Hand-over note, visit to a supplier of crop-spraying equipment

The customer sells and rents sprayers to contractors in rice and vegetables. They want an agricultural spraying multicopter drone, 500 a year, to replace walking with a knapsack.

**The job.** One flight treats one hectare: 8 L of liquid, a 4 m swath, 15 minutes in the air. The tank holds 10 L. Spray must get down among the leaves, not drift over them. Flow is 1 L/min at 3 bar through the customer's own nozzles, which have an M10 x 1 thread.

**Mass and power.** Take-off mass is 24.9 kg at most, to stay in the 25 kg licence class. They ask for 16.4 kg dry, with batteries. Their ground equipment suits a 44.4 V aircraft; mean draw should be 2.5 kW.

**Handling.** Ready to fly, it is carried through a 2.4 m field gate. For the road it lies along one side of a van floor, in a strip 2.7 m by 0.75 m and 620 mm high. One person changes batteries, empties the tank and cleans its filter in the field, without tools.

**Rough use.** Expect spray chemicals, dust, rain and a daily hose-down. It must stand a 3 g landing on two feet. If one motor stops, the pilot must still be able to land under control. Contractors break arms, so a workshop must be able to change one arm and keep the rest.

**Money.** They will pay a price that leaves us about 6,000 euros to build each one, batteries included.

**Our side.** We are a plastics moulder with a small machine shop. We can't lay up carbon laminate, and four people do all final assembly.

---

**What one hectare asks for**

A hectare in 4 m swaths is 2,500 m of flight. At 15 km/h that takes 10 minutes and 0.8 L/min, so two nozzles of 0.5 L/min are enough. Fifteen minutes at 2.5 kW is 625 Wh.

At 24.9 kg the rotors hold up 244 N. I size for twice that, so that gusts and a lost motor leave something in hand. A 3 g landing on two feet, with the full 8 L on board, puts about 380 N on one foot.

**Eight rotors at six places**

Four large rotors are the cheapest layout, but one stopped motor brings the aircraft down. Six would carry 244 / 6 = 41 N each in hover, more than the 38 N I expect from a 660 mm rotor at a steady 1.2 N m. Eight carry 30.5 N each.

Eight in a ring, with the same gaps between discs, are at least 2.42 m wide and don't pass the gate. So four stand at the corners, and a contra-rotating pair stands on each side. The aircraft is then 2.18 m wide and 1.92 m long, and neighbouring discs clear each other by 729 − 660 = 69 mm.

The pairs also do the spraying job. Each nozzle hangs 176 mm inboard of a pair's axis, inside its downwash, which should carry the drops into the crop.

**Direct drive, the same at every place**

A gearbox would allow a smaller motor, but it adds wear in dust and parts to assemble. Each rotor therefore sits on an outer-rotor motor with 42 poles. A share of 2,500 W / 8 at 2,800 rpm is at most 1.07 N m, against 1.2 N m rated. At 4,000 rpm torque rises with the square of speed to 2.2 N m, against 2.4 N m peak, and thrust rises to 69 N.

The shaft runs in two sealed 6800 bearings. A wave washer preloads them with 80 N, so 69 N of thrust can't lift the bell. The die-cast aluminium carrier holds the stator and bearings, cools the driver board and is moulded into the PA6-GF30 case. The bell is turned and milled from 6061.

The propellers are moulded in PPS-GF40, with a soft TPU leading edge moulded on. Six of the eight hang under their motors. Their blades lie 11 mm from the hub's upper face, which leaves 26 mm between a tip and its arm. Two pins on each motor admit only the propeller of the right hand.

**A fold that ends beside the side arms**

Folding the corner arms down fails: arm and drive reach 571 mm from the hinge, which is only 428 mm above the ground. They swing sideways through 82 degrees instead, until they lie beside the side arms. The side arms then need no hinge, because the van strip is long enough for them.

Full thrust puts 69 N x 0.522 m = 36 N m on a hinge. The clevis cheeks are about 35 mm apart, middle to middle, so each takes some 1,000 N, shared by a 6 mm pivot screw and a 6 mm ball lock pin. The pivot is 14 mm outboard of the tube's axis and the lock 24 mm inboard, and the cable passes between them. A rubber buffer takes up the play in flight. The same pin locks the folded arm in a second hole.

The arms are bought carbon tubes, 22 x 20 mm. Aluminium tubes of that size would add about 0.2 kg over all eight. Each end is keyed, bonded and riveted into a moulded PA6-GF30 fitting.

**A shell we can mould**

A bought-in carbon shell would be lighter, but the cost aim rules it out at 500 a year. The shell is two PA6-GF30 mouldings: a tub with 2.4 mm walls, 4 mm at the arm roots, and a deck ring bonded round its rim on a lip 8 mm high. The arm roots bolt through steel sleeves into 6.35 mm aluminium plates, so the clamp load stays off the plastic. This choice costs mass, as the check shows.

**Tank, legs and spray line**

The tank is two HDPE mouldings welded on a hot plate. Its floor falls 1.5 degrees to a sump at one end. The outlet unscrews by hand, and the strainer comes out with it. The filler neck is cranked out behind the shell, where a can reaches it. A core can't be drawn out of that double bend, so the neck is rotationally moulded.

The legs stand in forks on the tank, and their tops are held under the shell by four wing screws. Stiff PA6-GF30 carries the bending, and an HDPE foot takes the knocks. At the first screw of their overlap the leg is 32 mm deep, because at 26 mm a 3 g landing would bring about 91 MPa, more than the plastic can safely bear. One leg shape serves all four corners.

A bought diaphragm pump, rated at 1.5 L/min, hangs under the tank and feeds both nozzles through a tee. Each boom's socket has a thin neck that should break at about 40 N on the nozzle, before the tank is harmed.

**Batteries and wiring**

One 44.4 V battery would hold 4.5 kg of cells, too much for one hand. Two 22.2 V packs in series store 2 x 22.2 V x 19.2 Ah = 852 Wh. Their cells hold 190 Wh/kg, because at 155 Wh/kg they would weigh 5.5 kg, 1 kg more, on an aircraft that is too heavy already. Each plugs in from above, is held by a thumb latch and has a folding handle.

On each side a sealed box distributes power to four arms. One 8 mm cable runs inside each arm to its driver, with a loop in the shell at each fold. Full thrust draws 8 x 26 = 208 A for seconds, through a 200 A fuse. The control box stands on soft dampers at the rear. Brackets are laser-cut and bent aluminium, and gaskets are die-cut foam.

**Building and mending it**

The tub takes its arm roots, pack guides, distribution boxes and control box before the deck is bonded on. Drives are built on the bench, joined to their tubes and then hung or bonded in. The cables are plugged in, the cover closes, and the leak-tested sprayer is bolted underneath. Packs and propellers come last.

A corner arm comes off at its pivot and lock. Each side arm has its own bolted socket. Either way the cable unplugs under the cover.

**Check against the brief**

- Dry mass, 16.4 kg: missed. I estimate 17.7 kg, mostly because of glass-filled plastic. Before release the aircraft must lose 1.3 kg through thinner plastic, whose strength must be worked out again. The model doesn't have this change yet: it still shows the thicker plastic.
- One hectare within 24.9 kg: missed. The tank holds 10 L and the drives can lift 8 L, at 25.7 kg, but the licence limit leaves 7.2 L. The whole saving brings take-off to 16.4 + 8 = 24.4 kg, only 0.5 kg under the limit, so the first lightened aircraft must be weighed.
- Fifteen minutes: to be tested. 625 Wh is 73% of the packs.
- 44.4 V: met in flight, 2 x 22.2 V. Each pack alone is 22.2 V, so the customer must still say whether their charger takes one, or two in series. Mean draw of 2.5 kW: to be tested. I expect about 2.5 kW with the full 8 L, and 2.5 x (24.9 / 25.7)^1.5 = 2.4 kW at the licence limit.
- Swath, 1 L/min at 3 bar, and spray among the leaves: to be tested. Nozzle thread: met, M10 x 1.
- Gate: met, 2.18 m.
- Van strip: met, 2.40 x 0.65 m and 555 mm high, with the propellers turned along their arms.
- Batteries, draining and filter without tools: met.
- One motor stopped: to be tested. Seven rotors give 483 N, but with a corner motor out, the two at the other end may lift no more than the one left beside it. That leaves at most 6 x 69 = 414 N, 1.6 times the heaviest weight. What roll and yaw take from it must be worked out first.
- Landing at 3 g: to be tested. Wet PA6-GF30 breaks near 110 MPa, so I allow 110 / 1.5 = 73 MPa. Where leg and foot overlap, a depth of 26 mm would bring about 91 MPa and be the tightest place in the airframe. The 32 mm raise the section modulus there from 1,040 to 1,450 mm3, so I expect about 91 x 1,040 / 1,450 = 65 MPa.
- Chemicals, dust, rain and hosing: to be tested. Boxes and drives have gaskets, the tank is HDPE and outside screws are stainless. The packs have open vents 30 mm wide, so their boards and cell tabs must be potted, which the model doesn't show.
- One arm changed alone: met.
- 500 a year with four assemblers: to be tested on a first batch. The eight drives, alike but for two pins and the cover's colour, help.
- 6,000 euros: not costed. Parts, moulds and assembly hours must be added up before release. The moulded shell, the common drive and the common leg serve it.

Two more weak spots remain. Banked away from the sump, the outlet runs dry before the tank is empty. The sump needs a baffle that holds liquid over it, not drawn so far. There is also only one flight processor, so its failure isn't covered as a motor's is meant to be. The transmitter's stop switch halts the rotors without it, but the aircraft then falls. At 15 km/h and 3 m up, with 3 s for the pilot to press the switch and 0.8 s to fall, it comes down within 4.2 x 3.8 = 16 m. A failing processor may also speed it up: with the tank empty, full thrust can push it sideways at 30 m/s2, which without drag adds 0.5 x 30 x 3^2 = 135 m in those 3 s and 30 x 3 x 0.8 = 72 m in the fall. Keeping bystanders three times as far away, 50 m, is therefore not shown to be enough. Before release a second processor must be added that stops the rotors by itself, the manual's distance must be worked out again, and the switch and this distance must be tested.

design.py (build123d, millimetres) builds the pieces and their assembly, and ends with product, the parts list, where each made piece names the folder of its shop programs. Its other words: bodies: what moves as one, the first standing still; joins: how the copies of a body hold; joints: a tree, each at 0 in the pose drawn; stops: copies that meet at the end of a range; cables: drawn only; order: each copy with the way it comes from, and how far; show: about six seconds of the product at work; limbs: a latch, tab or flap that bends as part of its piece; carries: the load of its use; yearly: how many are made in a year; spec: the ratings, loads, sizes and flows of such a product; drives: what moves each axis; tools: tool points with their payload; balances: it walks, flies, swims or balances; tolerances: datums, sizes and fits that matter, by piece. Part 1 of 4:

FILE: design.py
"""The nose points to -y, and the aircraft's left is +x. Outlines are corners (x, y, radius), anticlockwise."""

import math
from functools import cache

from build123d import *


# ---- Rotor pattern and arms
CORNER_X, CORNER_Y, SIDE_X = 395, 631, 760
DIHEDRAL = 5  # corner arms and upper side arms
FRONT_ROOT, REAR_ROOT = (328, -84, 426), (322, 186, 432)  # where the arms' axes meet the shell
SIDE_WALL_X, UPPER_Z, LOWER_Z = 300, 445, 415
CORNER_POSE, UPPER_POSE, LOWER_POSE = 38, 72, 74  # blades, from the x axis
TUBE_D, TUBE_BORE = 22, 20
SOCKET_D, SOCKET_RIBS, CABLE_HOLE = 22.2, 22.06, 14  # bonded sockets at their floor and between their ribs, and the way for the arm's cable
TUBE_KEY, KEY_PLAY, RIVET_IN, RIVET_Z, RIVET_HOLE = 4, 0.1, 16, 14, 3.3  # a key clocks each end of a tube, and a rivet backs its bond
DRAFT, FINE_DRAFT, SEAT = 1, 0.6, 0.05  # a head on a drafted face stands off its middle by SEAT
PILOT, CLEAR, LOOSE = 2.3, 3.2, 3.6  # for 2.9 tapping screws
BIG_PILOT, BIG_CLEAR = 3.4, 4.5  # for 4.2 tapping screws and M4

FLOOR_Z, CHINE_Z, SHOULDER_Z, RIM_Z = 396, 486, 496, 511
TUB_WALL, ROOT_WALL, DECK_WALL = 2.4, 4, 2.3
FLOOR_TOP = FLOOR_Z + TUB_WALL
CHINE = [(0, -290, 200), (78, -279, 14), (108, -250, 14), (258, -152, 30), (349, -101, 9), (350.5, -35, 60), (344, 190, 9), (322, 203, 20), (104, 269, 30), (0, 271, 200)]
DECK_TOP = [(0, -277, 200), (77, -264, 14), (103, -244, 14), (259, -135, 30), (290, -100, 9), (297, -35, 60), (313, 156, 9), (301, 186, 20), (99, 264, 30), (0, 266, 200)]
DECK_LEDGE, DECK_LIP = 14, 7  # the cover's seat, and the turned lip round the opening
BOND_LAP, BOND_LIP, BOND_GAP = 8, 2, 0.2  # the tub's lip, on which the whole height of the deck's skirt is bonded: height, root, and room for the glue
TUB_NOSE, TUB_CHEEK, TUB_TAIL = (48, -281), (256, -145), (100, 263)  # corners at the chine
TUB_SIDE_X, TUB_AFT_X, TUB_HIP_X, ARM_BAY = 346, 341, 268, 37
NOSE_LEAN, CHEEK_LEAN, TAIL_LEAN = 52, 22, 10
BOSS_D, BOSS_TOP = 6.5, 407  # floor bosses
POST_D, POST_CAP = 10, 8  # the hollow posts that carry the cover
RIB_Y, RIB_TOP, RIB_DEPTHS, RIB_THICKNESS = 27.5, 466, (14, 6), (3, 1.6)  # beside the arm roots, at the floor and at the top
GATE_WELL, DRAINS, DRAIN_D = (0, 0), [(s * x, y) for x, y in ((30, -90), (22, -24), (300, 70)) for s in (-1, 1)], 5
KEEL, TROUGH_W = 2.2, 14  # ribs under the floor tie the four legs' seats together
SWITCH_X, SWITCH_Z, SWITCH_D, SWITCH_TRAVEL, SWITCH_DEPTH = -78, 450, 16, 2.5, 33  # the main switch, in the tail
LAMP_WINDOW, LAMP_WINDOW_Z = (112, 50), 450  # rear opening: lamp and cooling air
INTAKE = [(70, 422, 4), (196, 422, 4), (249, 482, 3), (64, 482, 4), (44, 466, 4)]  # along the cheek, and height
INTAKE_PROUD, INTAKE_DEPTH, INTAKE_WALL = 3, 90, 2
GRILLE = [(108, 195, 433), (99, 208, 445), (94, 219, 457), (98, 230, 469)]  # slots: x from, x to, height
GRILLE_SLOT = 8

# ---- Top cover
COVER = [(0, -274, 200), (76, -261, 14), (260, -130, 30), (286, -99, 14), (308, 141, 30), (295, 178, 16), (96, 254, 30), (0, 258, 200)]
CROWN, CROWN_Y, CROWN_BLEND = [(1, 513), (0.82, 520), (0.6, 527.5), (0.38, 533), (0.16, 536)], 60, 150  # share of the outline, and its height
COVER_WALL, WELL_Z, WELL_GAP = 2.1, 504, 1.5
SCOOP_TOP, SCOOP_FOOT, SCOOP_Z = [(17, -62, 4), (53, 45, 4)], [(15, -59, 4), (40, 27, 4)], 512
FACET, FACET_PROUD = [(120, -269, 0), (310, -130, 0), (300, -110, 0), (150, -100, 0), (36, -150, 0), (43, -185, 20)], 0.6  # between the nose's crease and the side's

# ---- Battery pack: y runs back from the lid's front edge
PACK_NOSE, PACK_ANGLE = (80, -170), 22
PACK_LID = [(50, 0, 11), (71, 318, 20), (47, 354, 14)]
LID_ROWS = [(-12, 49, 530), (51, 53, 544), (114, 57.5, 551), (177, 62, 553.5), (240, 66, 553), (303, 70, 547), (366, 73, 532)]  # y, half width, top
LID_Z, LID_BEVEL_Z, PACK_WALL = 514, 527, 1.8
PACK_FRONT, PACK_REAR, PACK_HALF, PACK_Z = 40, 330, 44, 402.4
PACK_LIP, LIP_PLAY = (1.2, 2.4), 0.3  # on the flange that closes the lid from below: thickness and height
PACK_EARS = [(s * 30, y) for y in (PACK_FRONT - 7, PACK_REAR + 7) for s in (-1, 1)]
PACK_PAD, PAD_T = [(-38, 70, 8), (38, 70, 8), (38, 260, 8), (-38, 260, 8)], 4
VENT, VENT_YS, VENT_ZS = 30, (72, 120, 168, 216, 264), (440, 482)
MODULE, MODULE_YS = (82, 57, 104), (73, 133, 193, 253)  # six pouch cells with their monitor
PLUG, PLUG_Y, PLUG_EAR = (54, 18, 26), 308, 34
POWER_BLADES = [(s * 15, 0, 16, 3) for s in (-1, 1)]  # x, y, width, thickness
SIGNAL_BLADES = [(s * 2.5, t * 2.5, 2, 1.2) for s in (-1, 1) for t in (-1, 1)]  # CAN high, CAN low, the bus's ground, and wake
SOCKET_TAIL = (22, 348.5, 416)  # width, y and height of the leads' block
MODULE_LANES = (22.5, 17.5, 12.5, 7.5)  # each module's plus lies on one side of the middle, and its minus on the other
HANDLE_Y, HANDLE_Z, HANDLE_T, HANDLE_IN, HANDLE_OUT, HANDLE_BAR = 135, 546, 10, 43, 57, (222, 244)
HANDLE_PIN, HANDLE_PIN_L, HANDLE_BARREL, HANDLE_TAIL = 4, 20, 12, 12
HANDLE_SWING, FINGER_ROOM = 70, 10  # at its stop the bar stands over the pack's mass centre; the gap under the bar
FINGER_WELL = [(0, 205, 50), (28, 220, 4), (90, 220, 0), (90, 246, 0), (32, 246, 4), (16, 265, 14)]
GAUGE, GAUGE_Y, GAUGE_Z = (44, 14), 292, 546
MANAGER, MANAGER_Y, MANAGER_Z, MANAGER_HOLES, MANAGER_PLUG = (76, 44), 292, 531, [(-33, 0), (33, 0)], 16
GUIDE_TOP, GUIDE_GAP, GUIDE_WALL, WELL_PLAY = 434, 0.3, 2.6, 2.2  # fence and cover guide the pack
LEAD_IN, LEAD_IN_XS, LEAD_IN_YS = (6, 16), (-34, 34), (64, 306)  # ribs that flare over the fence: by how much, and how high
LATCH_Y, LATCH_Z, LATCH_W, LATCH_BITE, LATCH_RAKE, LATCH_SWING = 354, 523, 24, 3.5, 8, 2.2  # its raked hook draws in under load; a thumb frees it with 3 N
LATCH_SCREWS, LATCH_BAY = [(s * 18, LATCH_Y + 4) for s in (-1, 1)], (LATCH_W + 5, 17, 2, 0, LATCH_Y + 3)
GUIDE_SCREWS = [(s * 55, y) for y in (100, 210) for s in (-1, 1)]
SOCKET_SCREWS = [(s * 16, PACK_REAR + 12) for s in (-1, 1)]
COVER_POSTS = [(0, 15), (-59, 296), (59, 296)]  # under the lids

# ---- Drive unit: x runs out along the arm, z toward the rotor, from where the two axes cross
DRIVE = [(49, 49, 40), (-20, 49, 45), (-56, 25.5, 20), (-106, 22.5, 12)]
DRIVE_WALL, DRIVE_DRAFT = 1.6, 1.5
CASE_RIM, CASE_BACK, CASE_TAIL, CASE_STEP, CASE_EAR = -11, 2, 14, -54, -8
CAP_RIM, CAP_SHOULDER, CAP_TOP, CAP_SEAT = -12, -16.5, -20, -13.8
CAP_SCREWS = [(32.5, 32.5), (32.5, -32.5), (-97, 11), (-97, -11)]
YOKE_SCREWS = [(-63, 31.5), (-63, -31.5), (-89, 30.5), (-89, -30.5)]
DRIVER = [(25, 20, 3), (17, 43, 4), (-20, 43, 4), (-52, 21, 3), (-89, 19, 3)]
DRIVER_SCREWS, DRIVER_Z = [(0, 39), (0, -39), (-64, 0)], -2.2
LEAD_X, DRIVER_TAIL, LEAD_HOLE, GROMMET_HOLE = -38, -78, 5, 12
ARM_WIRES, PHASE_PITCH, PHASE_HOLE = (7.2, 3), 8.2, 2.15  # pitch and hole for 2.5 and 1.5 mm2
PHASES = [(LEAD_X, k * PHASE_PITCH) for k in (1, 0, -1)]  # each lead runs straight through its own grommet
VENT_SLOTS, VENT_TOP = 32, 9.5
CASE_FIN, CASE_FIN_TO, CASE_FLANGE_TO = 2.2, -14, (-12, 48.3, 1)  # they carry the thrust past the step
CARRIER_D, CARRIER_BACK, STATOR_SEAT, STATOR_Z, CARRIER_RIBS, CARRIER_DRAIN = 63, -1, 58, 11.5, 6, 4
HEAT_PAD, GASKET_RIMS, GASKET_T = (CARRIER_D - 5, 22, 1.5), (0.1, 3.3), 1.5  # the foam is squeezed by a third
STATOR_D, STACK, SLOTS, POLES = 81, 8, 36, 42
MAGNET_D, MAGNET_BORE, MAGNET_H = 89, 82, 10
SHAFT_D, BEARING_D, BEARING_W, BEARING_ZS = 10, 19, 5, (3, 16.5)  # 6800, sealed
SHOULDER_BORE, SPIGOT_D, SPIGOT_H, SHAFT_END, GROOVE_D, GROOVE_W = 16.4, 12, 4, 0.6, 9.6, 1.1  # DIN 471 groove
BELL_D, BELL_RIM, BELL_CEILING, BELL_TOP, BELL_SEAT, BELL_HUB, BELL_BORE = 92, 10.5, 22.5, 25, 28.5, 21, 9.97
BELL_WINDOWS = [[(-11.5, 9.5, 2.6), (11.5, 9.5, 2.6), (0, 37, 2.6)],
                [(18.2, 8, 2.6), (32, 24.6, 2.6), (21, 38.6, 30), (3.2, 40.4, 2.6)],
                [(-18.2, 8, 2.6), (-3.2, 40.4, 2.6), (-21, 38.6, 30), (-32, 24.6, 2.6)],
                [(22.5, -5, 2.6), (35.5, -19.5, 2.6), (45, 0, 30), (35.5, 19.5, 2.6), (22.5, 5, 2.6)]]  # and again, half a turn on
YOKE = [(-57, 27, 2), (-57, 36.5, 4), (-95, 36.5, 40), (-127, 11, 2)]
YOKE_NOTCH, YOKE_BACK, YOKE_MOUTH, YOKE_FLOOR, SLEEVE_D = (-108.2, 23.3, 12), 12, -150, -112, 27.5
YOKE_WINDOW = (13, 8, 1.5, -76, 1.5)  # in the side of each prong

# ---- Rotor, 26 x 13 inch: 34 N at 2800 rpm
ROTOR_R, BLADE_ROOT, LAND, BACK_SHARE = 330, 18, 0.8, 0.9  # the share of the thickness that lies over the chord
BLADE = [(16, 6.5, 0), (22, 6.2, 11), (30, 5.4, 21), (38, 4.8, 23), (42, 4.4, 22), (44, 4.1, 19.5), (44, 3.8, 16.8),
         (42, 3.4, 14.7), (38, 3, 13.1), (33, 2.7, 11.8), (27, 2.4, 10.7), (20, 2.1, 9.8), (11, 1.9, 9)]  # chord, thickness, pitch angle, at even steps
AEROFOIL = [(0, 0), (0.05, 0.5), (0.15, 0.86), (0.3, 1), (0.5, 0.87), (0.75, 0.5), (1, 0)]  # share of the chord, and of the thickness
AHEAD, SOFT_FROM, SOFT_SKIN, ROOT_SKIN = 0.45, 31, 0.5, 0.7  # share of the chord ahead of the pitch axis; the soft leading edge's start, and its skin on both sides of the tongue and near the hub
SOFT_NOSE, TONGUE = 0.1, [(0.11, 0.74), (0.22, 0.96), (0.3, 1), (0.38, 0.98)]  # the stiff tongue's front, and its back under the skin
SOFT_LIP = [(0.05, 0.5), (0.15, 0.86), (0.22, 0.96), (0.31, 1)]  # the tongue's face under the skin
SOFT_KEYS, SOFT_KEY_AT, SOFT_KEY_SHARE = range(83, 320, 13), (0.21, 0.95), 0.07  # radii of the keys, their place in the section, and their diameter in chords
HUB, HUB_TOP, HUB_SCREW, HUB_CORE = (44, 20), (41, 16.5), 15, (14, 6.3)
HUB_H, HUB_LOW = 15, 4  # the hub stands high over the blades, so a hanging tip clears its arm by 26 and rises 11 at full thrust
HUB_KEY, HUB_PIN, HUB_PIN_L, HUB_PIN_PROUD = (9, 4.5), 3, 10, 4.2  # two pins on one diagonal take only the propeller of that hand
HUB_CAP, THIN_SHEET, THICK_SHEET = (41, 15), 1.52, 6.35
LIMITER_D, LIMITER_CONE, SLEEVE_GRIP = 6, 0.6, 0.06  # steel sleeves take the screws' clamp off the plastic; their lead has a drill point's slope
HANGING_Z, STANDING_Z = BELL_SEAT + HUB_H - HUB_LOW, BELL_SEAT + HUB_LOW

# ---- Arm roots
HINGE_OUT, PIVOT_Y, LOCK_Y, FOLD = 28, 14, -24, 82
CLEVIS_Y, CHEEK_IN, CHEEK_OUT, ROOT_BASE = (-41, 33), 15.9, 19.6, 4.5
UPPER_CHEEK = [(-50, -62, 0), (10, -32, 9), (10, 23, 7), (-50, 83, 0)]
LOWER_CHEEK = [(-50, -62, 0), (10, -32, 20), (46, 2, 8), (46, 15, 8), (-50, 53, 0)]  # it reaches the lock's eye when the arm is folded
ROOT_BOLTS, ROOT_GRIP, ROOT_SEAT, ROOT_LIMITER, CLEVIS_MID = [(y, z) for y in (-19, 19) for z in (-9.5, 9.5)], 5.2, 9.4, 10, -15
BACKING = (48, 28)
EYE_D, EYE_H, LOCK_EYE_H, BUSH_D, BUSH_FLANGE, LOCK_R = 15, 14.7, 14.4, 8, 1, 7
LINER_D, LINER_L, LINER_FLANGE, DISC_H = 10, 4, 2, 0.8  # bronze bushes in the cheeks; two disc springs clamp the pivot's stack with 600 N
PIN_D, PIVOT_GRIP, PIN_THREAD, LOCK_GRIP, LOCK_TIP, LOCK_TRAVEL = 6, 45, 9.5, 40, 7, 47  # ISO 7379 shoulder screw, and ball lock pin
LINER_Z = EYE_H + BUSH_FLANGE + LINER_L
PIN_Z = -LINER_Z - LINER_FLANGE
STOP_Y, STOP_PAD = 29.5, (4, 26)  # the wall that stops the folded arm, and the knuckle's pad on it
BUFFER_Y, BUFFER_D, BUFFER_H, BUFFER_SQUEEZE = -26, 8, 3, 0.6  # presses the play out of the locked joint
KNUCKLE_D, KNUCKLE_FLOOR, KNUCKLE_MOUTH, COLLAR_D, COLLAR_W = 30, 12, 54, 32, 6
GUSSETS = [[(3, 9.3, 0), (12, 6, 0), (46, 8.4, 0), (46, 11.4, 0), (15, 11.2, 10), (5, 15.5, 0)],
           [(4.9, -24.2, 0), (19.5, -11.6, 20), (46, -11.4, 0), (46, -8.4, 0), (16.5, -8, 8), (1.9, -20.7, 0)]]  # from the pivot's and the lock's eye to the socket
SIDE_FLANGE, SIDE_FLOOR, SIDE_MOUTH = (52, 29), 5, 45

# ---- Control box: z runs aft from the base's back, y up
BOX_AT, BOX, BOX_RIM, BOX_WALL = (0, 112, 456), (150, 86), 24, 2
BOX_GAP, HEADER_GAP, HEADER_COLLAR, SEAL_CORD, BREATHER = 1, 0.8, 5, 1, (-52, 30)  # the lid's foam, the connector's seal, and the barometer's vent
HOOD = [(150, 86, 24), (142, 81, 86), (108, 58, 116)]  # width, height, z
BOX_EARS = [(s * 79, t * 33) for s in (-1, 1) for t in (-1, 1)]
BOARD_T, BOARD_Z, SPACER_H = 1.6, 10, 12
POWER, POWER_Y, MAIN = (132, 58), -9, (72, 48)
STACK_HOLES, POWER_HOLES = [(s * 32, t * 20) for s in (-1, 1) for t in (-1, 1)], [(-61, 0), (61, 0)]
HEADER, HEADER_AT = (18, 36), (48, POWER_Y)
STACK_PLUG, LAMP_PLUG, LAMP_TAIL, UNIT_PLUGS = (0, -17), (-48, 0), (0, -11), [(-20, 15), (20, 15), (20, 5)]  # each on its own board
STACK_PINS = "+5V GND CAN_H CAN_L SPRAY_H SPRAY_L GND SDA SCL VOLTS LAMP_RED LAMP_GREEN LAMP_BLUE STOP"
DAMPERS, DAMPER_D, DAMPER_H = [(-18, 20), (18, 20)], 15, 15
SHELF_W, SHELF_Y, SHELF_LEGS, SHELF_SCREWS = 104, 24, (12, 82, 26), [(-25, 34), (25, 34)]
LAMP, LAMP_Y, LAMP_HOLES, LAMP_SPACER, CLINCH_HOLE = (70, 30), 3, [(-30, 4), (30, 4)], 3, 4.2
BRACKET_W, BRACKET_LEG, BRACKET_LEGS, BRACKET_ANGLES = 70, 16, (26, 60, 20), (40, 50)
BRACKET_NOTCH = (BRACKET_W / 2 - BRACKET_LEG, 12)  # half the gap between the legs, and its start on the sloping flat
REAR_DAMPER_Y, REAR_DAMPER_L, REAR_DAMPER_W, REAR_DAMPER_H, DAMPER_STRIP = 188, 110, 11, 16.9, 2
DAMPER_LOOP, DAMPER_LOOP_X, DAMPER_NECK = (24, 11, 3.7), 42, 7  # length, height, wall: 4 N/mm upright and 2 across, so that the box's modes lie from 11 to 26 Hz, under the rotors' 39
SHELF_PINS, SHELF_PIN_D = [(-43, 7), (43, 7)], 8.2  # the lid holds the shelf's far end, in grommets
BEND_R, BEND_K = 2, 0.43
FUSE_AT, FUSE_EAR, LASER_Y, LASER_EAR = (81, 322), 36, -148, 26  # the fuse lies beside the left pack
LOOM_Y, LOOM_Z, LOOM_PITCH = 158, 403.5, 8  # the heavy leads, laced side by side under the control box
OUTLET_AT, OUTLET_HOLE, OUTLET_REACH, OUTLET_BEND, OUTLET_ARM = (-50, 46), 16.2, 4.5, 26, 29  # the sprayer's M12 socket and angled plug

# ---- Power distribution: on each side a board in a sealed box, with x outboard from its middle
HUB_BOARD, HUB_BOARD_X, HUB_BOARD_HOLES = (50, 82), 252, [(s * 19, t * 35) for s in (-1, 1) for t in (-1, 1)]
HUB_ARMS = [(12.5, -19), (12.5, 19), (-19, 0), (-8, 0)]  # its XT30 sockets: front, rear, upper and lower arm
HUB_POSTS, HUB_POST_H, SOCKET_H = [(-6, 14), (-6, -14)], 7, 10  # the bolted terminals, plus first
HUB_BUS, HUB_TIE, HUB_FEED = (-20.5, 12.5), (-20.5, 24), (8, 29.5)  # sockets for the pack's CAN, the tie's signals and the control box
TRAY, TRAY_WALL, TRAY_Z, TRAY_RIM, TRAY_CROWN, TRAY_EAR_H = (56.6, 88.6, 3.6), 1.6, 404.4, 454, 8, 8
TRAY_EARS, TRAY_VENT, HUB_BOARD_Z = [(s * 19, t * 48.5) for s in (-1, 1) for t in (-1, 1)], (0, 20), BOSS_TOP + TRAY_WALL
ENTRY_BORE, ENTRY_LIP, UPPER_ROW, LOWER_ROW = 9, 1.5, 437, 421.5
FRONT_ENTRY, SIDE_ENTRIES = (-2, UPPER_ROW), [(0, UPPER_Z - 1.7), (0, LOWER_Z)]  # along the wall, and height
REAR_ENTRY, FAR_ENTRY, NEAR_ENTRY, MAIN_ENTRY = (16, UPPER_ROW), (0, UPPER_ROW), (-16, UPPER_ROW), (0, LOWER_ROW)  # the rear arm, the ties to the far and the near post, and the pack
BUS_ENTRY, TIE_ENTRY, BOX_ENTRY, FEED_ENTRY = (-20.5, 421.5), (-12.5, 425), (16, LOWER_ROW), (8, 448)  # the last two on the right only

# ---- Sprayer. The tank's halves are welded on a hot plate
WELD_Z, TANK_FLOOR, LEDGE_Z, TANK_TOP, TANK_WALL, TANK_FLANGE = 249, 215, 294, 346, 2.2, 8
TANK = [(185, -112, 14), (222, -72, 14), (222, 72, 14), (185, 112, 14), (115, 112, 20), (40, 178, 14)]
TANK_LEANS = [35, 30, 20, 30, 35, 48, 58]  # lower half: front, then wall by wall
DOME = [(172, -106, 20), (172, 106, 20), (112, 106, 20), (38, 172, 14)]
DOME_LEANS = [20, 25, 20, 40, 54]
RECESS, RECESS_Z, SUMP_X, SUMP_W, SUMP_Z, FILLER_Z, FILLER_D = (206, 120), 226, 158, 60, 203, 324, 56
DRAIN_THREAD, DRAIN_BORE, DRAIN_H, DRAIN_SEAL, DRAIN_SQUEEZE = 36, 26, 12, (32.5, 2), 0.4  # the outlet screws off by hand, to drain the tank and clean the strainer
OUTLET_FLANGE, STRAINER = 2.4, (20, 16, 30)  # outside, bore, height
TANK_FALL = 1.5  # of the floor, toward the sump
NECK_D, NECK_WALL, NECK_THREAD, NECK_SADDLE_Y = 46, 3, 14, 170  # the neck is cranked out behind the shell, and its lip lies over the level of 10 L
NECK_LEGS, NECK_BEND, NECK_R, NECK_LIP, MOUTH_H = (6, 114, 15), 50, 30, 6, 17
FLANGE_SCREWS = [(s * 95, -118) for s in (-1, 1)] + [(s * 140, 118) for s in (-1, 1)]
LEG_AT, LEG_ANGLE, LEG_HALF = (205, 108), 43, 13
LEG = [(4, 370, 11), (8, 296, 13), (17, 240, 16), (30, 192, 15), (50, 146, 13.5), (82, 92, 13), (124, 43, 18), (252, 17.2, 11.5)]  # out, up, half depth; deeper at the lap
LEG_FLANGE, LAP_FLANGE, LEG_WEB, LAP_WEB, GATE_BOSS = 2.4, 3.4, 1.6, 4, LEG_HALF + 0.4
LEG_TOP_BOLT, LEG_BOLTS, LAP_BOLTS, LAP_FROM, LAP_TO, LAP_RUN_OUT = (5, 361), [(17.5, 238), (23, 218)], [(150, 37.8), (226, 22.4)], 132, 236, 26
LOOP, LOOP_BAND, FOOT_AT, FOOT_D, FOOT_EYE = [(126, 38, 0), (266, 14, 0), (223, 106, 14)], 4.4, (258, 15), 30, (10, 5)
LUG_T, MOUNT_Z, MOUNT_T, MOUNT_DROP, MOUNT_SCREW, NUT_FLATS, NUT_SUNK = 5, 382, 4.4, 32, 12, 7.92, 5
BOOM_Z, BOOM_D, BOOM_BORE, BOOM_FROM, NOZZLE_X = 305, 12, 10, 230, 584
BOOM_L = NOZZLE_X + 10 - BOOM_FROM
BOOM_SLEEVE, BOOM_GRIP, BOOM_KEY, BOOM_FOOT = 17, 24, 3, 13
BOOM_XS, BOOM_Y, BOOM_RIB, BOOM_SPREAD = (174, 216), 12, 1.8, 42  # the screws stand over the dome's wall and the tank's, and ribs spread their load along both
BOOM_SCREWS = [(x, s * BOOM_Y) for x in BOOM_XS for s in (-1, 1)]
BOOM_NECK, BOOM_CORE = 11, 7  # the socket breaks here at about 40 N on the nozzle, before the tank is harmed
BARB_Z, HANGER_Z, HANGER_D, STUB = 260, 214, 12.6, 10  # M10 x 1 stubs of nozzle and tee
PINCH_Z, PINCH_EAR, PINCH_SLIT, PINCH_BOSS, HANGER_RIB = 14, 3.2, 1.4, 7, 10.5  # the lug that pinches the hanger on its boom, and the rib down its outer side
CLIP_T, CLIP_REACH = 1.2, 13  # the sprayer's lead is clipped under the last flange screw
PUMP_Z, PUMP_TOP, PUMP_SCREWS, TEE_Y, INLET_Y = 175, 200, [(s * 28, t * 35) for s in (-1, 1) for t in (-1, 1)], -62, -22
PUMP_BRACKET_W, PUMP_LEGS, PUMP_BEND, PUMP_BOLT_Y = 90, (18, 16, 116, 16, 18), 55, 32
PUMP_NOTCH = (24, 6)  # half the gap between the bracket's legs, and its reach into the middle flat
HOSE_D, HOSE_BORE, SUCTION_D, SUCTION_BORE = 7, 4.5, 10, 6.5
SUCTION = [(27, INLET_Y, PUMP_Z), (SUMP_X - 11, 0, PUMP_Z + 3)]
HOSE = [(14, TEE_Y, PUMP_Z), (110, -61, 178), (230, -50, 200), (430, -20, 245), (NOZZLE_X - 10, 0, BARB_Z)]

PUMP_DRIVER, FUSE = (44, 56, 18), (50, 26, 22)
SHELF_UNITS = [(24, 42, 44, 44, 11), (-26, 30, 30, 30, 11), (-26, 60, 36, 22, 8)]  # satellite receiver, inertial unit, radio: x, y, width, length, height
TUBE_CABLE, PHASE_CABLE, LEAD_CABLE, MAIN_CABLE, TIE_CABLE, BOX_CABLE, FOUR_CORE, SIGNAL_CABLE, FLAT_CABLE = 8, 3, 4, 8.5, 7, 5, 3.5, 2.5, 1
MODULE_CABLE = 4.6  # one 4 mm2 silicone core


# ---------------------------------------------------------------- shapes that many pieces share
CUT, KEEP = Mode.SUBTRACT, Mode.INTERSECT
OVER = Rot(180, 0, 0)


def tan(degrees):
    return math.tan(math.radians(degrees))


def polar(r, degrees):
    return r * math.cos(math.radians(degrees)), r * math.sin(math.radians(degrees))


def mirrored(half):
    """A whole outline from its +x half."""
    return half + [(-x, y, r) for x, y, r in reversed(half) if x]


def flipped(half):
    """A whole outline from its +y half."""
    return half + [(x, -y, r) for x, y, r in reversed(half)]


def oblong(x0, x1, y0, y1, r=0):
    return [(x0, y0, r), (x1, y0, r), (x1, y1, r), (x0, y1, r)]


def centred(w, h, r=0, x=0, y=0):
    return oblong(x - w / 2, x + w / 2, y - h / 2, y + h / 2, r)


def moved_in(corners, insets, ease):
    """The corners with each side moved in by its inset; radii follow by ease."""
    out = []
    for k, (x, y, r) in enumerate(corners):
        before, after = corners[k - 1], corners[(k + 1) % len(corners)]
        u, v = Vector(x - before[0], y - before[1]).normalized(), Vector(after[0] - x, after[1] - y).normalized()
        turn = u.cross(v).Z
        shift = (v * insets[k - 1] - u * insets[k]) / turn
        out.append((x + shift.X, y + shift.Y, r and max(r - math.copysign(1, turn) * ease, 0.4)))
    return out


def outline(corners, z=0, inset=0):
    """A closed wire of straights and arcs at height z."""
    corners = moved_in(corners, [inset] * len(corners), inset)
    points, n = [Vector(x, y, z) for x, y, _ in corners], len(corners)
    sides = [points[(k + 1) % n] - points[k] for k in range(n)]
    turns = [sides[k - 1].get_angle(sides[k]) for k in range(n)]
    wanted = [corners[k][2] * tan(turns[k] / 2) for k in range(n)]
    room = [min(1, 0.98 * sides[k].length / max(wanted[k] + wanted[(k + 1) % n], 1e-9)) for k in range(n)]
    back = [wanted[k] * min(room[k - 1], room[k]) for k in range(n)]
    edges = []
    for k, p in enumerate(points):
        u, v = sides[k - 1].normalized(), sides[k].normalized()
        if back[k]:
            edges.append(Edge.make_tangent_arc(p - u * back[k], u, p + v * back[k]))
        edges.append(Edge.make_line(p + v * back[k], points[(k + 1) % n] - v * back[(k + 1) % n]))
    return Wire(edges)


def skin(*wires):
    return Solid.make_loft(list(wires), ruled=True)


def slab(corners, z0, z1, draft=DRAFT, inset=0):
    """The outline drawn from z0 to z1, narrowing by its draft."""
    if not draft:
        return Solid.extrude(Face(outline(corners, z0, inset)), (0, 0, z1 - z0))
    return skin(outline(corners, z0, inset), outline(corners, z1, inset + abs(z1 - z0) * tan(draft)))


def waisted(corners, z0, z1, draft=DRAFT, inset=0):
    """The outline drafted both ways from a parting at z = 0."""
    return skin(*(outline(corners, z, inset + abs(z) * tan(draft)) for z in (z0, 0, z1)))


def hull(corners, at, leans, z0, z1, walls=0):
    """A faceted body from z0 to z1. The outline holds at height at; each side leans in by its own angle on the way to z1, and lies its wall further in."""
    walls = walls if isinstance(walls, list) else [walls] * len(corners)
    way = math.copysign(1, z1 - z0)
    insets = lambda z: [(z - at) * way * tan(a) + w / math.cos(math.radians(a)) for a, w in zip(leans, walls)]
    return skin(*(outline(moved_in(corners, insets(z), min(walls)), z) for z in (z0, z1)))


def both_sides(values):
    """Side by side values of a mirrored outline, from the front's, the +x half's and the back's."""
    return values[1:] + values[-2::-1]


def peg(x, y, d, z0, z1, draft=DRAFT):
    """A round of diameter d at z0, narrowing toward z1."""
    plane, h = Plane((x, y, z0), z_dir=(0, 0, z1 - z0)), abs(z1 - z0)
    return Solid.make_cone(d / 2, d / 2 - h * tan(draft), h, plane) if draft else Solid.make_cylinder(d / 2, h, plane)


def rod(x, y, d, z0, z1):
    return peg(x, y, d, z0, z1, 0)


def pilot(x, y, mouth, end, d=PILOT):
    """A cored hole for a tapping screw."""
    return peg(x, y, d + 0.1, mouth, end, FINE_DRAFT)


def cored(x, y, d, z0, z1):
    """A hole that two pins form, meeting at z = 0."""
    return [peg(x, y, d, 0, z, -FINE_DRAFT) for z in (z0, z1)]


def brick(x0, x1, y0, y1, z0, z1):
    return Solid.make_box(x1 - x0, y1 - y0, z1 - z0, Plane((x0, y0, z0)))


def turned(profile):
    """A profile of (radius, z) turned about z."""
    return Solid.revolve(Face(Wire.make_polygon([(r, 0, z) for r, z in profile])), 360, Axis.Z)


def sleeve(d, bore, z0, z1):
    return turned([(bore / 2, z0), (d / 2, z0), (d / 2, z1), (bore / 2, z1)])


def drilled(holes):
    """Cutters for holes (mouth, way, diameter, depth) that are drilled in a jig."""
    return [Solid.make_cylinder(d / 2, depth + 1, Plane(Vector(at) - Vector(way).normalized(), z_dir=way)) for at, way, d, depth in holes]


def point(frame, x=0, y=0, z=0):
    return (frame * Pos(x, y, z)).position


def way(frame, x=0, y=0, z=0):
    return point(frame, x, y, z) - frame.position


def legs_of(lengths, angles):
    """The frame of each flat of a bent strip: x across, y along, z = 0 its underside. Positive angles fold up."""
    frames = [Location()]
    for length, angle in zip(lengths, angles):
        centre = BEND_R + THIN_SHEET if angle > 0 else -BEND_R
        frames.append(frames[-1] * Pos(0, length, centre) * Rot(angle, 0, 0) * Pos(0, 0, -centre))
    return frames


def strip(width, lengths, angles):
    """The flats and bends of a strip of sheet, with its free corners rounded."""
    frames, solids = legs_of(lengths, angles), []
    for k, (frame, length) in enumerate(zip(frames, lengths)):
        first, last = 3 * (k == 0), 3 * (k == len(angles))
        solids.append(frame * slab([(-width / 2, 0, first), (width / 2, 0, first), (width / 2, length, last), (-width / 2, length, last)], 0, THIN_SHEET, 0))
    for frame, length, angle in zip(frames, lengths, angles):
        end = Face(Wire.make_polygon([(x, length, z) for x, z, _ in oblong(-width / 2, width / 2, 0, THIN_SHEET)]))
        solids.append(frame * Solid.revolve(end, abs(angle), Axis((0, length, BEND_R + THIN_SHEET if angle > 0 else -BEND_R), (angle, 0, 0))))
    return solids


def plate(corners, thickness, holes=()):
    """A flat piece with holes (x, y, diameter)."""
    with BuildPart() as flat:
        with BuildSketch():
            add(Face(outline(corners)))
            for x, y, d in holes:
                with Locations((x, y)):
                    Circle(d / 2, mode=CUT)
        extrude(amount=thickness)
    return flat.part


def sized(spots, d):
    return [(x, y, d) for x, y in spots]


def wire_pair(x, y, pitch, d):
    """Two holes for soldered wires: across a board on its centre line, else along it."""
    return [(x + s * pitch / 2, y, d) if y else (x, s * pitch / 2, d) for s in (-1, 1)]


def screwed(spots, z, below=False):
    """Places of screws whose heads bear at height z, from above or from below."""
    return [Pos(x, y, z) * (OVER if below else Location()) for x, y in spots]


# ---------------------------------------------------------------- frames
def bearing_of(root):
    """The heading of a corner arm, and its length from the shell to the motor's axis."""
    dx, dy = CORNER_X - root[0], math.copysign(CORNER_Y, root[1]) - root[1]
    return math.degrees(math.atan2(dy, dx)), round((math.hypot(dx, dy) - HANGING_Z * math.sin(math.radians(DIHEDRAL))) / math.cos(math.radians(DIHEDRAL)))


def arm_frame(side, root, heading, rise):
    return Pos(side * root[0], root[1], root[2]) * Rot(0, 0, heading if side > 0 else 180 - heading) * Rot(0, -rise, 0)


(FRONT_HEADING, FRONT_L), (REAR_HEADING, REAR_L) = bearing_of(FRONT_ROOT), bearing_of(REAR_ROOT)
LOWER_X = SIDE_WALL_X - (UPPER_Z - LOWER_Z) * tan(DRAFT)
UPPER_L, LOWER_L = round((SIDE_X - SIDE_WALL_X + STANDING_Z * math.sin(math.radians(DIHEDRAL))) / math.cos(math.radians(DIHEDRAL))), SIDE_X - LOWER_X
STATIONS = ["front left", "rear right", "front right", "rear left", "left upper", "right upper", "left lower", "right lower"]
ARMS = [arm_frame(1, FRONT_ROOT, FRONT_HEADING, DIHEDRAL), arm_frame(-1, REAR_ROOT, REAR_HEADING, DIHEDRAL),
        arm_frame(-1, FRONT_ROOT, FRONT_HEADING, DIHEDRAL), arm_frame(1, REAR_ROOT, REAR_HEADING, DIHEDRAL),
        *(arm_frame(s, (SIDE_WALL_X, 0, UPPER_Z), 0, DIHEDRAL) for s in (1, -1)), *(arm_frame(s, (LOWER_X, 0, LOWER_Z), 0, 0) for s in (1, -1))]
LENGTHS = [FRONT_L, REAR_L, FRONT_L, REAR_L, UPPER_L, UPPER_L, LOWER_L, LOWER_L]
RIVET_SIDES = [1] * 6 + [-1] * 2  # the key and the rivet at a root: the lower side arms have theirs underneath, clear of the upper sockets
HANGS = [True] * 4 + [False] * 2 + [True] * 2  # the rotor lies under its motor
SENSES = [-1, -1, 1, 1, -1, 1, 1, -1]  # 1: anticlockwise from above
POSES = [CORNER_POSE - 180 - FRONT_HEADING, CORNER_POSE - 180 + REAR_HEADING, 180 - CORNER_POSE + FRONT_HEADING, 180 - CORNER_POSE - REAR_HEADING,
         -UPPER_POSE, UPPER_POSE, LOWER_POSE, -LOWER_POSE]  # blades from their arm, anticlockwise
COVERS = ["Rear drive cover" if station.startswith("rear") else "Drive cover" for station in STATIONS]
HANDS = [1, 1, -1, -1]  # the side of a corner arm on which its pivot lies
WEDGES = [DIHEDRAL + DRAFT] * 6 + [DRAFT] * 2  # between an arm's axis and its wall's normal
HINGES = [arm * Pos(HINGE_OUT, 0, 0) for arm in ARMS[:4]]
ROOTS = [arm * Pos(0, hand * CLEVIS_MID, 0) for arm, hand in zip(ARMS, HANDS + [0] * 4)]  # the middle of each bolt pattern
DRIVES = [arm * Pos(length, 0, 0) * (OVER if hangs else Location()) for arm, length, hangs in zip(ARMS, LENGTHS, HANGS)]
BELLS = [drive * Rot(0, 0, -pose if hangs else pose) for drive, pose, hangs in zip(DRIVES, POSES, HANGS)]
ROTORS = [bell * (Pos(0, 0, HANGING_Z) * OVER if hangs else Pos(0, 0, STANDING_Z)) for bell, hangs in zip(BELLS, HANGS)]
FLIPS = [Location(), OVER]
ALONG_X = Location(Plane.YZ)
PACKS = [Pos(s * PACK_NOSE[0], PACK_NOSE[1], 0) * Rot(0, 0, -s * PACK_ANGLE) for s in (1, -1)]
SIDES = [Location(), Rot(0, 0, 180)]
CHEEK_ANGLE = math.degrees(math.atan2(TUB_CHEEK[1] - TUB_NOSE[1], TUB_CHEEK[0] - TUB_NOSE[0]))
CHEEK = Pos(*TUB_NOSE, 0) * Rot(0, 0, CHEEK_ANGLE) * Rot(90, 0, 0)  # x along the left cheek, y up, z outward
RIGHT_CHEEK = Pos(-TUB_NOSE[0], TUB_NOSE[1], 0) * Rot(0, 0, -CHEEK_ANGLE) * Rot(90, 0, 0)
CONTROL = Location(Plane(BOX_AT, x_dir=(-1, 0, 0), z_dir=(0, 1, 0)))
SHELF = CONTROL * Pos(0, SHELF_Y + SHELF_LEGS[0] + BEND_R + THIN_SHEET, BOARD_Z) * Rot(0, 0, 180)
SHELF_ANGLES = (90, -90)
LAMP_Z = BOARD_Z + SHELF_LEGS[1] + 2 * (BEND_R + THIN_SHEET)
BRACKET_FOOT = legs_of(BRACKET_LEGS, BRACKET_ANGLES)[-1]
BRACKET = Pos(0, BOX_AT[1] - DAMPER_H, BOSS_TOP + BRACKET_FOOT.position.Y) * Rot(0, 0, 180) * Rot(-90, 0, 0)
BRACKET_HOLES = [(x, BRACKET.position.Z - BOX_AT[2] - y) for x, y in DAMPERS]
FOOT_HOLES = [(s * (BRACKET_W - BRACKET_LEG) / 2, BRACKET_LEGS[-1] - 7) for s in (-1, 1)]
PUMP_ANGLES = (-PUMP_BEND, PUMP_BEND, PUMP_BEND, -PUMP_BEND)
PUMP_FLATS = legs_of(PUMP_LEGS, PUMP_ANGLES)
PUMP_BRACKET = Pos(0, 0, PUMP_TOP) * Rot(0, 0, 90) * Pos(0, -PUMP_LEGS[2] / 2, 0) * PUMP_FLATS[2].inverse()
PUMP_TAB_Z = PUMP_BRACKET.position.Z
PUMP_BOLTS = [(s * (PUMP_BRACKET.position.X - 7), t * PUMP_BOLT_Y) for s in (-1, 1) for t in (-1, 1)]
QUARTERS = [(1, -1), (-1, 1), (-1, -1), (1, 1)]
LEG_SIDES = [sx * sy for sx, sy in QUARTERS]  # the side of a skid on which its mount lies
LEG_BASES = [Pos(sx * LEG_AT[0], sy * LEG_AT[1], 0) * Rot(0, 0, math.degrees(math.atan2(sy * tan(LEG_ANGLE), sx))) for sx, sy in QUARTERS]
SKIDS = [base * Rot(90, 0, 0) for base in LEG_BASES]
MOUNTS = [base * Pos(LEG_TOP_BOLT[0], 0, MOUNT_Z) * Rot(0, 0, 90 - 90 * k) for base, k in zip(LEG_BASES, LEG_SIDES)]
MOUNT_SCREWS = [(-MOUNT_SCREW, 0), (MOUNT_SCREW, 0)]
TUBE_STARTS = [HINGE_OUT + KNUCKLE_FLOOR] * 4 + [SIDE_FLOOR] * 4
TUBES = [arm * Pos(start, 0, 0) * ALONG_X for arm, start in zip(ARMS, TUBE_STARTS)]
TUBE_LENGTHS = [length + YOKE_FLOOR - start for length, start in zip(LENGTHS, TUBE_STARTS)]
PIVOTS = [hinge * Pos(0, hand * PIVOT_Y, 0) for hinge, hand in zip(HINGES, HANDS)]
LOCK_EYES = [hinge * Pos(0, hand * LOCK_Y, 0) for hinge, hand in zip(HINGES, HANDS)]
LOCKS = [eye * Pos(0, 0, PIN_Z) * OVER for eye in LOCK_EYES]
BOLT_SEATS = [root * ALONG_X * Pos(y, z, z * tan(wedge) + ROOT_GRIP) for root, wedge in zip(ROOTS, WEDGES) for y, z in ROOT_BOLTS]
RIVETS = [place for arm, side, start, drive in zip(ARMS, RIVET_SIDES, TUBE_STARTS, DRIVES)
          for place in (arm * FLIPS[side < 0] * Pos(start + RIVET_IN, 0, RIVET_Z), drive * Pos(YOKE_FLOOR - RIVET_IN, 0, RIVET_Z))]
BACKINGS = [root * Pos(-ROOT_WALL / math.cos(math.radians(wedge)), 0, 0) * Rot(0, wedge, 0) * ALONG_X * Pos(0, 0, -THICK_SHEET) for root, wedge in zip(ROOTS, WEDGES)]
DRIVERS = [drive * Pos(0, 0, DRIVER_Z) * OVER for drive in DRIVES]
HANDLES = [pack * Pos(0, HANDLE_Y, HANDLE_Z) for pack in PACKS]
PLUGS = [pack * Pos(0, PLUG_Y, PACK_Z) for pack in PACKS]
MANAGERS = [pack * Pos(0, MANAGER_Y, MANAGER_Z + BOARD_T) * OVER for pack in PACKS]
TRAYS = [side * Pos(HUB_BOARD_X, 0, 0) for side in SIDES]
HUBS = [tray * Pos(0, 0, HUB_BOARD_Z) for tray in TRAYS]
POWER_AT = CONTROL * Pos(0, POWER_Y, BOARD_Z)
MAIN_AT = POWER_AT * Pos(0, 0, BOARD_T + SPACER_H)
LAMP_AT = CONTROL * Pos(0, LAMP_Y, LAMP_Z + LAMP_SPACER)
UNITS = [SHELF * legs_of(SHELF_LEGS, SHELF_ANGLES)[1] * Pos(x, y, THIN_SHEET) for x, y, *_ in SHELF_UNITS]
PUMP = Pos(0, 0, PUMP_Z)
OUTLET = Pos(*OUTLET_AT, FLOOR_Z) * OVER
LEAD_CLIP = Pos(*FLANGE_SCREWS[-1], WELD_Z + 2.5)
TANK_OUTLET = Pos(SUMP_X, 0, SUMP_Z - DRAIN_H - DRAIN_SEAL[1] + DRAIN_SQUEEZE)
FILLER = Pos(0, DOME[-1][1] - (FILLER_Z - LEDGE_Z) * tan(DOME_LEANS[-1]), FILLER_Z) * Rot(DOME_LEANS[-1] - 90, 0, 0)
NECK_OFFSET = 2 * NECK_R - polar(2 * NECK_R, NECK_BEND)[0] + polar(NECK_LEGS[1], NECK_BEND)[1]
NECK_H = NECK_LEGS[0] + polar(2 * NECK_R, NECK_BEND)[1] + polar(NECK_LEGS[1], NECK_BEND)[0] + NECK_LEGS[2]
MAIN_SWITCH = Pos(SWITCH_X, TUB_TAIL[1] - (CHINE_Z - SWITCH_Z) * tan(TAIL_LEAN), SWITCH_Z) * Rot(-90 - TAIL_LEAN, 0, 0)
MAIN_FUSE = PACKS[0] * Pos(*FUSE_AT, BOSS_TOP) * Rot(0, 0, 90)
FLOOR_UNITS = [(MAIN_FUSE, FUSE_EAR), (Pos(0, LASER_Y, BOSS_TOP), LASER_EAR)]


# ---------------------------------------------------------------- shell, cover and intakes
def on_root_wall(root, heading, x):
    """The point of an arm's root wall at the chine, at this x."""
    nx, ny = polar(1, heading)
    return x, root[1] + ((CHINE_Z - root[2]) * tan(DRAFT) - (x - root[0]) * nx) / ny


def tub_body(share, top):
    """The tub's outside (share 0), or what lies that share of its wall further in."""
    bay_x = SIDE_WALL_X + (CHINE_Z - UPPER_Z) * tan(DRAFT)
    half = [(*TUB_NOSE, 14), (*TUB_CHEEK, 6), (*on_root_wall(FRONT_ROOT, FRONT_HEADING, TUB_CHEEK[0]), 3), (*on_root_wall(FRONT_ROOT, FRONT_HEADING, TUB_SIDE_X), 5),
            (TUB_SIDE_X, -ARM_BAY, 6), (bay_x, -ARM_BAY, 3), (bay_x, ARM_BAY, 3), (TUB_SIDE_X, ARM_BAY, 6),
            (*on_root_wall(REAR_ROOT, REAR_HEADING, TUB_AFT_X), 5), (*on_root_wall(REAR_ROOT, REAR_HEADING, TUB_HIP_X), 8), (*TUB_TAIL, 30)]
    leans = [NOSE_LEAN, CHEEK_LEAN, *[DRAFT] * 8, TAIL_LEAN, TAIL_LEAN]
    walls = [ROOT_WALL if k in (3, 6, 9) else TUB_WALL for k in range(len(leans))]  # thicker at the arms' roots
    return hull(mirrored(half), CHINE_Z, both_sides(leans), top, FLOOR_Z + share * TUB_WALL, [share * w for w in both_sides(walls)])


def floor_bosses():
    spots = [point(pack, x, y) for pack in PACKS for x, y in GUIDE_SCREWS + SOCKET_SCREWS + LATCH_SCREWS]
    spots += [point(side, HUB_BOARD_X + x, y) for side in SIDES for x, y in HUB_BOARD_HOLES]
    spots += [point(BRACKET * BRACKET_FOOT, x, y) for x, y in FOOT_HOLES]
    spots += [point(unit, s * ear) for unit, ear in FLOOR_UNITS for s in (-1, 1)]
    return [(p.X, p.Y) for p in spots]


def cover_posts():
    return [(p.X, p.Y) for p in (point(pack, x, y) for pack in PACKS for x, y in COVER_POSTS)]


def post_room(x, y, share):
    return peg(x, y, POST_D - 3.6 * share, WELL_Z - POST_CAP * share, FLOOR_Z - 1, -1.2)


def troughs(share):
    """The sunk seats of the sprayer's mounts, and the well at the gate: their outside (share 0), or what lies that share of the wall further in."""
    w, top = TROUGH_W - 4.6 * share, FLOOR_TOP - 1 + 3 * share
    seat = slab(centred(2 * MOUNT_SCREW + w, w, w / 2 - 0.5), TUB_WALL * share, top - MOUNT_Z, -3)
    return [*(mount * seat for mount in MOUNTS), peg(*GATE_WELL, w, MOUNT_Z + TUB_WALL * share, top, -3)]


def keels():
    """A rib in line with each leg, and a spine between the places where they meet."""
    reach = LEG_AT[1] / polar(1, LEG_ANGLE)[1]
    spine = LEG_AT[0] - LEG_AT[1] / tan(LEG_ANGLE)
    rib = lambda x0, x1: slab(oblong(x0, x1, -KEEL / 2, KEEL / 2), MOUNT_Z + 0.5, FLOOR_Z + 1, -DRAFT)
    return [*(base * rib(-reach, 0) for base in LEG_BASES), rib(-spine - 1, spine + 1)]


def grille(side):
    return [Plane.XZ * slab(oblong(*sorted((side * a, side * b)), z - GRILLE_SLOT / 2, z + GRILLE_SLOT / 2, 2), -TUB_NOSE[1], -TUB_CHEEK[1] - 10, 0) for a, b, z in GRILLE]


def lamp_window():
    return Plane.XZ * slab(centred(*LAMP_WINDOW, 10, y=LAMP_WINDOW_Z), -TUB_TAIL[1] - 5, -TUB_TAIL[1] + 25, 2)


def tub_holes():
    """Bolt holes and cable ways at the eight arm roots, and the main switch's hole."""
    switch = (MAIN_SWITCH.position, way(MAIN_SWITCH, z=-1), SWITCH_D + 0.2, 4)
    return [switch] + [(point(root, z * tan(wedge), y, z), way(root, -1), d, 7) for root, wedge in zip(ROOTS, WEDGES) for y, z, d in [*sized(ROOT_BOLTS, LIMITER_D + 0.2), (0, 0, CABLE_HOLE)]]

def root_ribs():
    """One inboard of each corner arm, and two beside each pair of side arms."""
    ribs = []
    for k, side in [*((k, -hand) for k, hand in enumerate(HANDS)), *((k, s) for k in (6, 7) for s in (-1, 1))]:
        wall = ROOTS[k] * Rot(0, WEDGES[k] - DRAFT, 0) * Pos(1 - ROOT_WALL, side * RIB_Y, 0)
        ring = lambda z, depth, t: outline(oblong(z * tan(DRAFT) - depth - 1, z * tan(DRAFT), -t / 2, t / 2), z)
        ribs.append(wall * skin(*(ring(z - wall.position.Z, depth, t) for z, depth, t in zip((FLOOR_Z + 1, RIB_TOP), RIB_DEPTHS, RIB_THICKNESS))))
    return ribs


@cache
def tub_moulding():
    chine = mirrored(CHINE)
    with BuildPart() as tub:
        add([tub_body(0, CHINE_Z - 1), slab(chine, CHINE_Z - TUB_WALL, CHINE_Z, 0), slab(chine, CHINE_Z, CHINE_Z + BOND_LAP, 2, DECK_WALL + BOND_GAP)])
        add([tub_body(1, CHINE_Z + 0.2), slab(chine, CHINE_Z, CHINE_Z + BOND_LAP + 1, -3, DECK_WALL + BOND_GAP + BOND_LIP), lamp_window(), *grille(1), *grille(-1)], mode=CUT)  # the lip that is left locates the deck and carries its bond
        add([*root_ribs(), *(peg(x, y, BOSS_D, BOSS_TOP, FLOOR_Z + 1, -DRAFT) for x, y in floor_bosses())])
        add([peg(x, y, POST_D, WELL_Z, FLOOR_Z + 1, -1.2) for x, y in cover_posts()])
        add([pilot(x, y, BOSS_TOP, FLOOR_TOP) for x, y in floor_bosses()], mode=CUT)
        add([post_room(x, y, 1) for x, y in cover_posts()] + [pilot(x, y, WELL_Z, WELL_Z - POST_CAP - 1) for x, y in cover_posts()], mode=CUT)
        add([*troughs(0), *keels()])  # the sprayer's screws lie sunk under the packs
        add(troughs(1), mode=CUT)
        add([mount * rod(x, y, BIG_CLEAR, 0, TUB_WALL + 1) for mount in MOUNTS for x, y in [*MOUNT_SCREWS, (0, 0)]], mode=CUT)  # the middle one drains the floor round a pack's socket
        add([slab(centred(36, 18, 8, y=LASER_Y), FLOOR_Z - 1, FLOOR_Z + 4, 0), rod(*OUTLET_AT, OUTLET_HOLE, FLOOR_Z - 1, FLOOR_Z + 4)], mode=CUT)  # range finder, sprayer's socket
        add([rod(x, y, DRAIN_D, FLOOR_Z - 1, FLOOR_Z + 4) for x, y in DRAINS], mode=CUT)
    return tub.part


def make_shell_tub():
    with BuildPart() as tub:
        add(tub_moulding())
        add(drilled(tub_holes()), mode=CUT)
    return tub.part


def deck_body(wall):
    chine, top = mirrored(CHINE), mirrored(DECK_TOP)
    return skin(outline(chine, CHINE_Z - bool(wall), wall), outline(chine, SHOULDER_Z - 0.7 * wall, wall + 0.4), outline(top, RIM_Z - wall, 0.4 * wall))


def make_shell_deck():
    with BuildPart() as deck:
        add(deck_body(0))
        add(deck_body(DECK_WALL), mode=CUT)
        add(slab(mirrored(COVER), RIM_Z - 1, RIM_Z - DECK_LIP, DRAFT, DECK_LEDGE - DECK_WALL))
        add(slab(mirrored(COVER), RIM_Z + 1, RIM_Z - DECK_LIP - 1, -DRAFT, DECK_LEDGE), mode=CUT)
    return deck.part


def crown(wall):
    """The cover's crowned outside, or the same a wall lower."""
    ring = lambda share, z: outline([(x * share, CROWN_Y + (y - CROWN_Y) * share, r * share + CROWN_BLEND * share * (1 - share)) for x, y, r in mirrored(COVER)], z)
    return Solid.make_loft([ring(share - 0.003 * wall, z - 1.05 * wall) for share, z in CROWN])


def well(wall, top=545):
    rooms = [slab(shape, WELL_Z + COVER_WALL - wall, top, -1.5, -WELL_GAP + 0.3 - wall) for shape in (mirrored(PACK_LID), centred(*LATCH_BAY))]
    return [pack * rooms[0].fuse(rooms[1]) for pack in PACKS]


def facets():
    """The raised field before each well."""
    raised = (Pos(0, 0, FACET_PROUD) * crown(0)).fuse(slab(mirrored(COVER), RIM_Z, CROWN[0][1] + FACET_PROUD, 0))
    field = slab(FACET, RIM_Z, CROWN[-1][1], 3)
    return [raised & side for side in (field, field.mirror(Plane.YZ))]


def scoop(wall):
    return skin(outline(mirrored(SCOOP_FOOT), SCOOP_Z - (not wall), -wall), outline(mirrored(SCOOP_TOP), CROWN[-1][1] + 1, -wall))


def make_top_cover():
    with BuildPart() as cover:
        add([crown(0), slab(mirrored(COVER), RIM_Z, CROWN[0][1], 0), *facets()])
        add(crown(COVER_WALL), mode=CUT)
        under = crown(COVER_WALL / 2).fuse(slab(mirrored(COVER), WELL_Z - 5, CROWN[0][1], 0, 16))
        add([wall & under for wall in (*well(COVER_WALL), scoop(COVER_WALL))])
        add([*well(0), scoop(0)], mode=CUT)
        add([pack * slab(shape, WELL_Z - 1, WELL_Z + 4, 0, -play) for pack in PACKS for shape, play in ((pack_outline(), WELL_PLAY), (centred(*LATCH_BAY), 0))], mode=CUT)
        add([rod(x, y, LOOSE, WELL_Z - 1, WELL_Z + 4) for x, y in cover_posts()], mode=CUT)
    return cover.part


def intake_body(wall):
    return slab(INTAKE, INTAKE_PROUD + bool(wall), -INTAKE_DEPTH - bool(wall), 3, wall)


@cache
def make_intake_left():
    with BuildPart() as intake:
        add(intake_body(0))
        add([intake_body(INTAKE_WALL), CHEEK.inverse() * tub_body(0, CHINE_Z)], mode=CUT)
    return intake.part


def make_intake_right():
    with BuildPart() as intake:
        add(make_intake_left().mirror(Plane.YZ))
    return intake.part


# ---------------------------------------------------------------- battery pack
def pack_outline():
    return oblong(-PACK_HALF, PACK_HALF, PACK_FRONT, PACK_REAR, 4)


def pack_room(wall):
    return slab(pack_outline(), PACK_Z + wall, LID_Z + bool(wall), -FINE_DRAFT, wall)


def pack_vents(side):
    return [Plane.YZ * slab(centred(VENT, VENT, 3, y, z), side * (PACK_HALF + 2), side * (PACK_HALF - 3), 3) for y in VENT_YS for z in VENT_ZS]


def make_pack_case():
    rim, (lip, lip_h), inset = mirrored(PACK_LID), PACK_LIP, PACK_WALL + LIP_PLAY
    with BuildPart() as case:
        add([slab(rim, LID_Z - PACK_WALL, LID_Z, 0), slab(rim, LID_Z, LID_Z + lip_h, 2, inset)])  # the lid stands on this flange, round its lip
        add(slab(rim, LID_Z, LID_Z + lip_h + 1, -DRAFT, inset + lip), mode=CUT)
        add(pack_room(0))
        add([slab(oblong(-38, 38, y0, y0 + 16, 5), LID_Z - 2.5, LID_Z, 0) for y0 in (PACK_FRONT - 12, PACK_REAR - 4)])  # seats of the lid's screws
        add(pack_room(PACK_WALL), mode=CUT)
        add([rod(x, y, CLEAR, LID_Z - 3, LID_Z) for x, y in PACK_EARS], mode=CUT)
        add(pack_vents(1) + pack_vents(-1), mode=CUT)
        add([slab(centred(70, 1.6, y=y + (MODULE_YS[1] - MODULE_YS[0]) / 2), PACK_Z + 1, PACK_Z + 12) for y in MODULE_YS])  # ribs between the modules
        add([peg(s * PLUG_EAR, PLUG_Y, BOSS_D, PACK_Z + 10, PACK_Z + 1, -DRAFT) for s in (-1, 1)])
        add([pilot(s * PLUG_EAR, PLUG_Y, PACK_Z + 10, PACK_Z + PACK_WALL) for s in (-1, 1)], mode=CUT)
        add(slab(centred(PLUG[0] - 3, PLUG[1] - 6, 2, y=PLUG_Y), PACK_Z - 1, PACK_Z + 3, 0), mode=CUT)  # for the socket's blades
    return case.part


def make_pack_pad():
    return plate(PACK_PAD, PAD_T)


def tail_pocket(wall):
    """Room for the handle's tail; its leaning back wall is the handle's stop."""
    lean, reach = 90 - HANDLE_SWING, HANDLE_TAIL + 1.6
    stop = lambda z: (HANDLE_T / 2 + wall) / polar(1, lean)[0] + z * tan(lean)
    ring = lambda z: outline(oblong(HANDLE_IN - 1 - wall - (z + wall + HANDLE_T / 2) * tan(FINE_DRAFT), 90, -reach - wall - (z + reach) * tan(DRAFT), stop(z)), z)
    return Pos(0, HANDLE_Y, HANDLE_Z) * skin(ring(-reach - wall), ring(LID_Z + 50 - HANDLE_Z))


def lid_body(wall):
    section = lambda y, w, top: Plane.XZ * outline(mirrored([(w + 9, LID_Z - 14, 0), (w + 9, top - 16 - 1.3 * wall, 0), (w - 11, top - wall, 14 - wall), (0, top + 1.5 - wall, 600)]), -y)
    bed, top = HANDLE_Z - HANDLE_T / 2 - wall, LID_Z + 50
    arm_room = slab(oblong(HANDLE_IN - 1, 90, HANDLE_Y, HANDLE_BAR[0] + 5), bed, top, -FINE_DRAFT, -wall).fuse(tail_pocket(wall))
    with BuildPart() as body:
        add(Solid.make_loft([section(*row) for row in LID_ROWS]))
        add(slab(mirrored(PACK_LID), LID_Z - bool(wall), top, 2, wall), mode=KEEP)
        add(Pos(0, 0, LID_BEVEL_Z) * Rot(40, 0, 0) * brick(-90, 90, -30, 40, -wall, 30), mode=CUT)  # the nose's bevel
        add([arm_room, arm_room.mirror(Plane.YZ), slab(mirrored(FINGER_WELL), bed - FINGER_ROOM, top, -DRAFT, -wall)], mode=CUT)  # the handle's bed, with room for fingers
        add(slab(centred(*GAUGE, 4, y=GAUGE_Y), GAUGE_Z - wall, top, -3, -0.3 - wall), mode=CUT)
        add(Pos(0, LATCH_Y, LATCH_Z) * Rot(LATCH_RAKE, 0, 0) * slab(centred(LATCH_W + 3, 24, 3), -wall, 30, -LATCH_RAKE, -wall), mode=CUT)  # the latch's ledge, with room for a thumb
    return body.part


def lid_holes():
    return [((s * HANDLE_IN, HANDLE_Y, HANDLE_Z), (-s, 0, 0), HANDLE_PIN + 0.2, 6) for s in (-1, 1)]


@cache
def pack_lid_moulding():
    bosses = [(x, y, LID_Z) for x, y in PACK_EARS] + [(x, MANAGER_Y + y, MANAGER_Z + BOARD_T) for x, y in MANAGER_HOLES]
    with BuildPart() as lid:
        add(lid_body(0))
        add(lid_body(PACK_WALL), mode=CUT)
        under = lid_body(PACK_WALL / 2)
        add([peg(x, y, 5.8, z, LID_Z + 50, -FINE_DRAFT) - pilot(x, y, z, z + 18) & under for x, y, z in bosses])
        add(slab(centred(8, 4.4, 1, y=GAUGE_Y), GAUGE_Z - 3, GAUGE_Z + 1, 0), mode=CUT)  # for the gauge's tail
    return lid.part


def make_pack_lid():
    with BuildPart() as lid:
        add(pack_lid_moulding())
        add(drilled(lid_holes()), mode=CUT)
    return lid.part
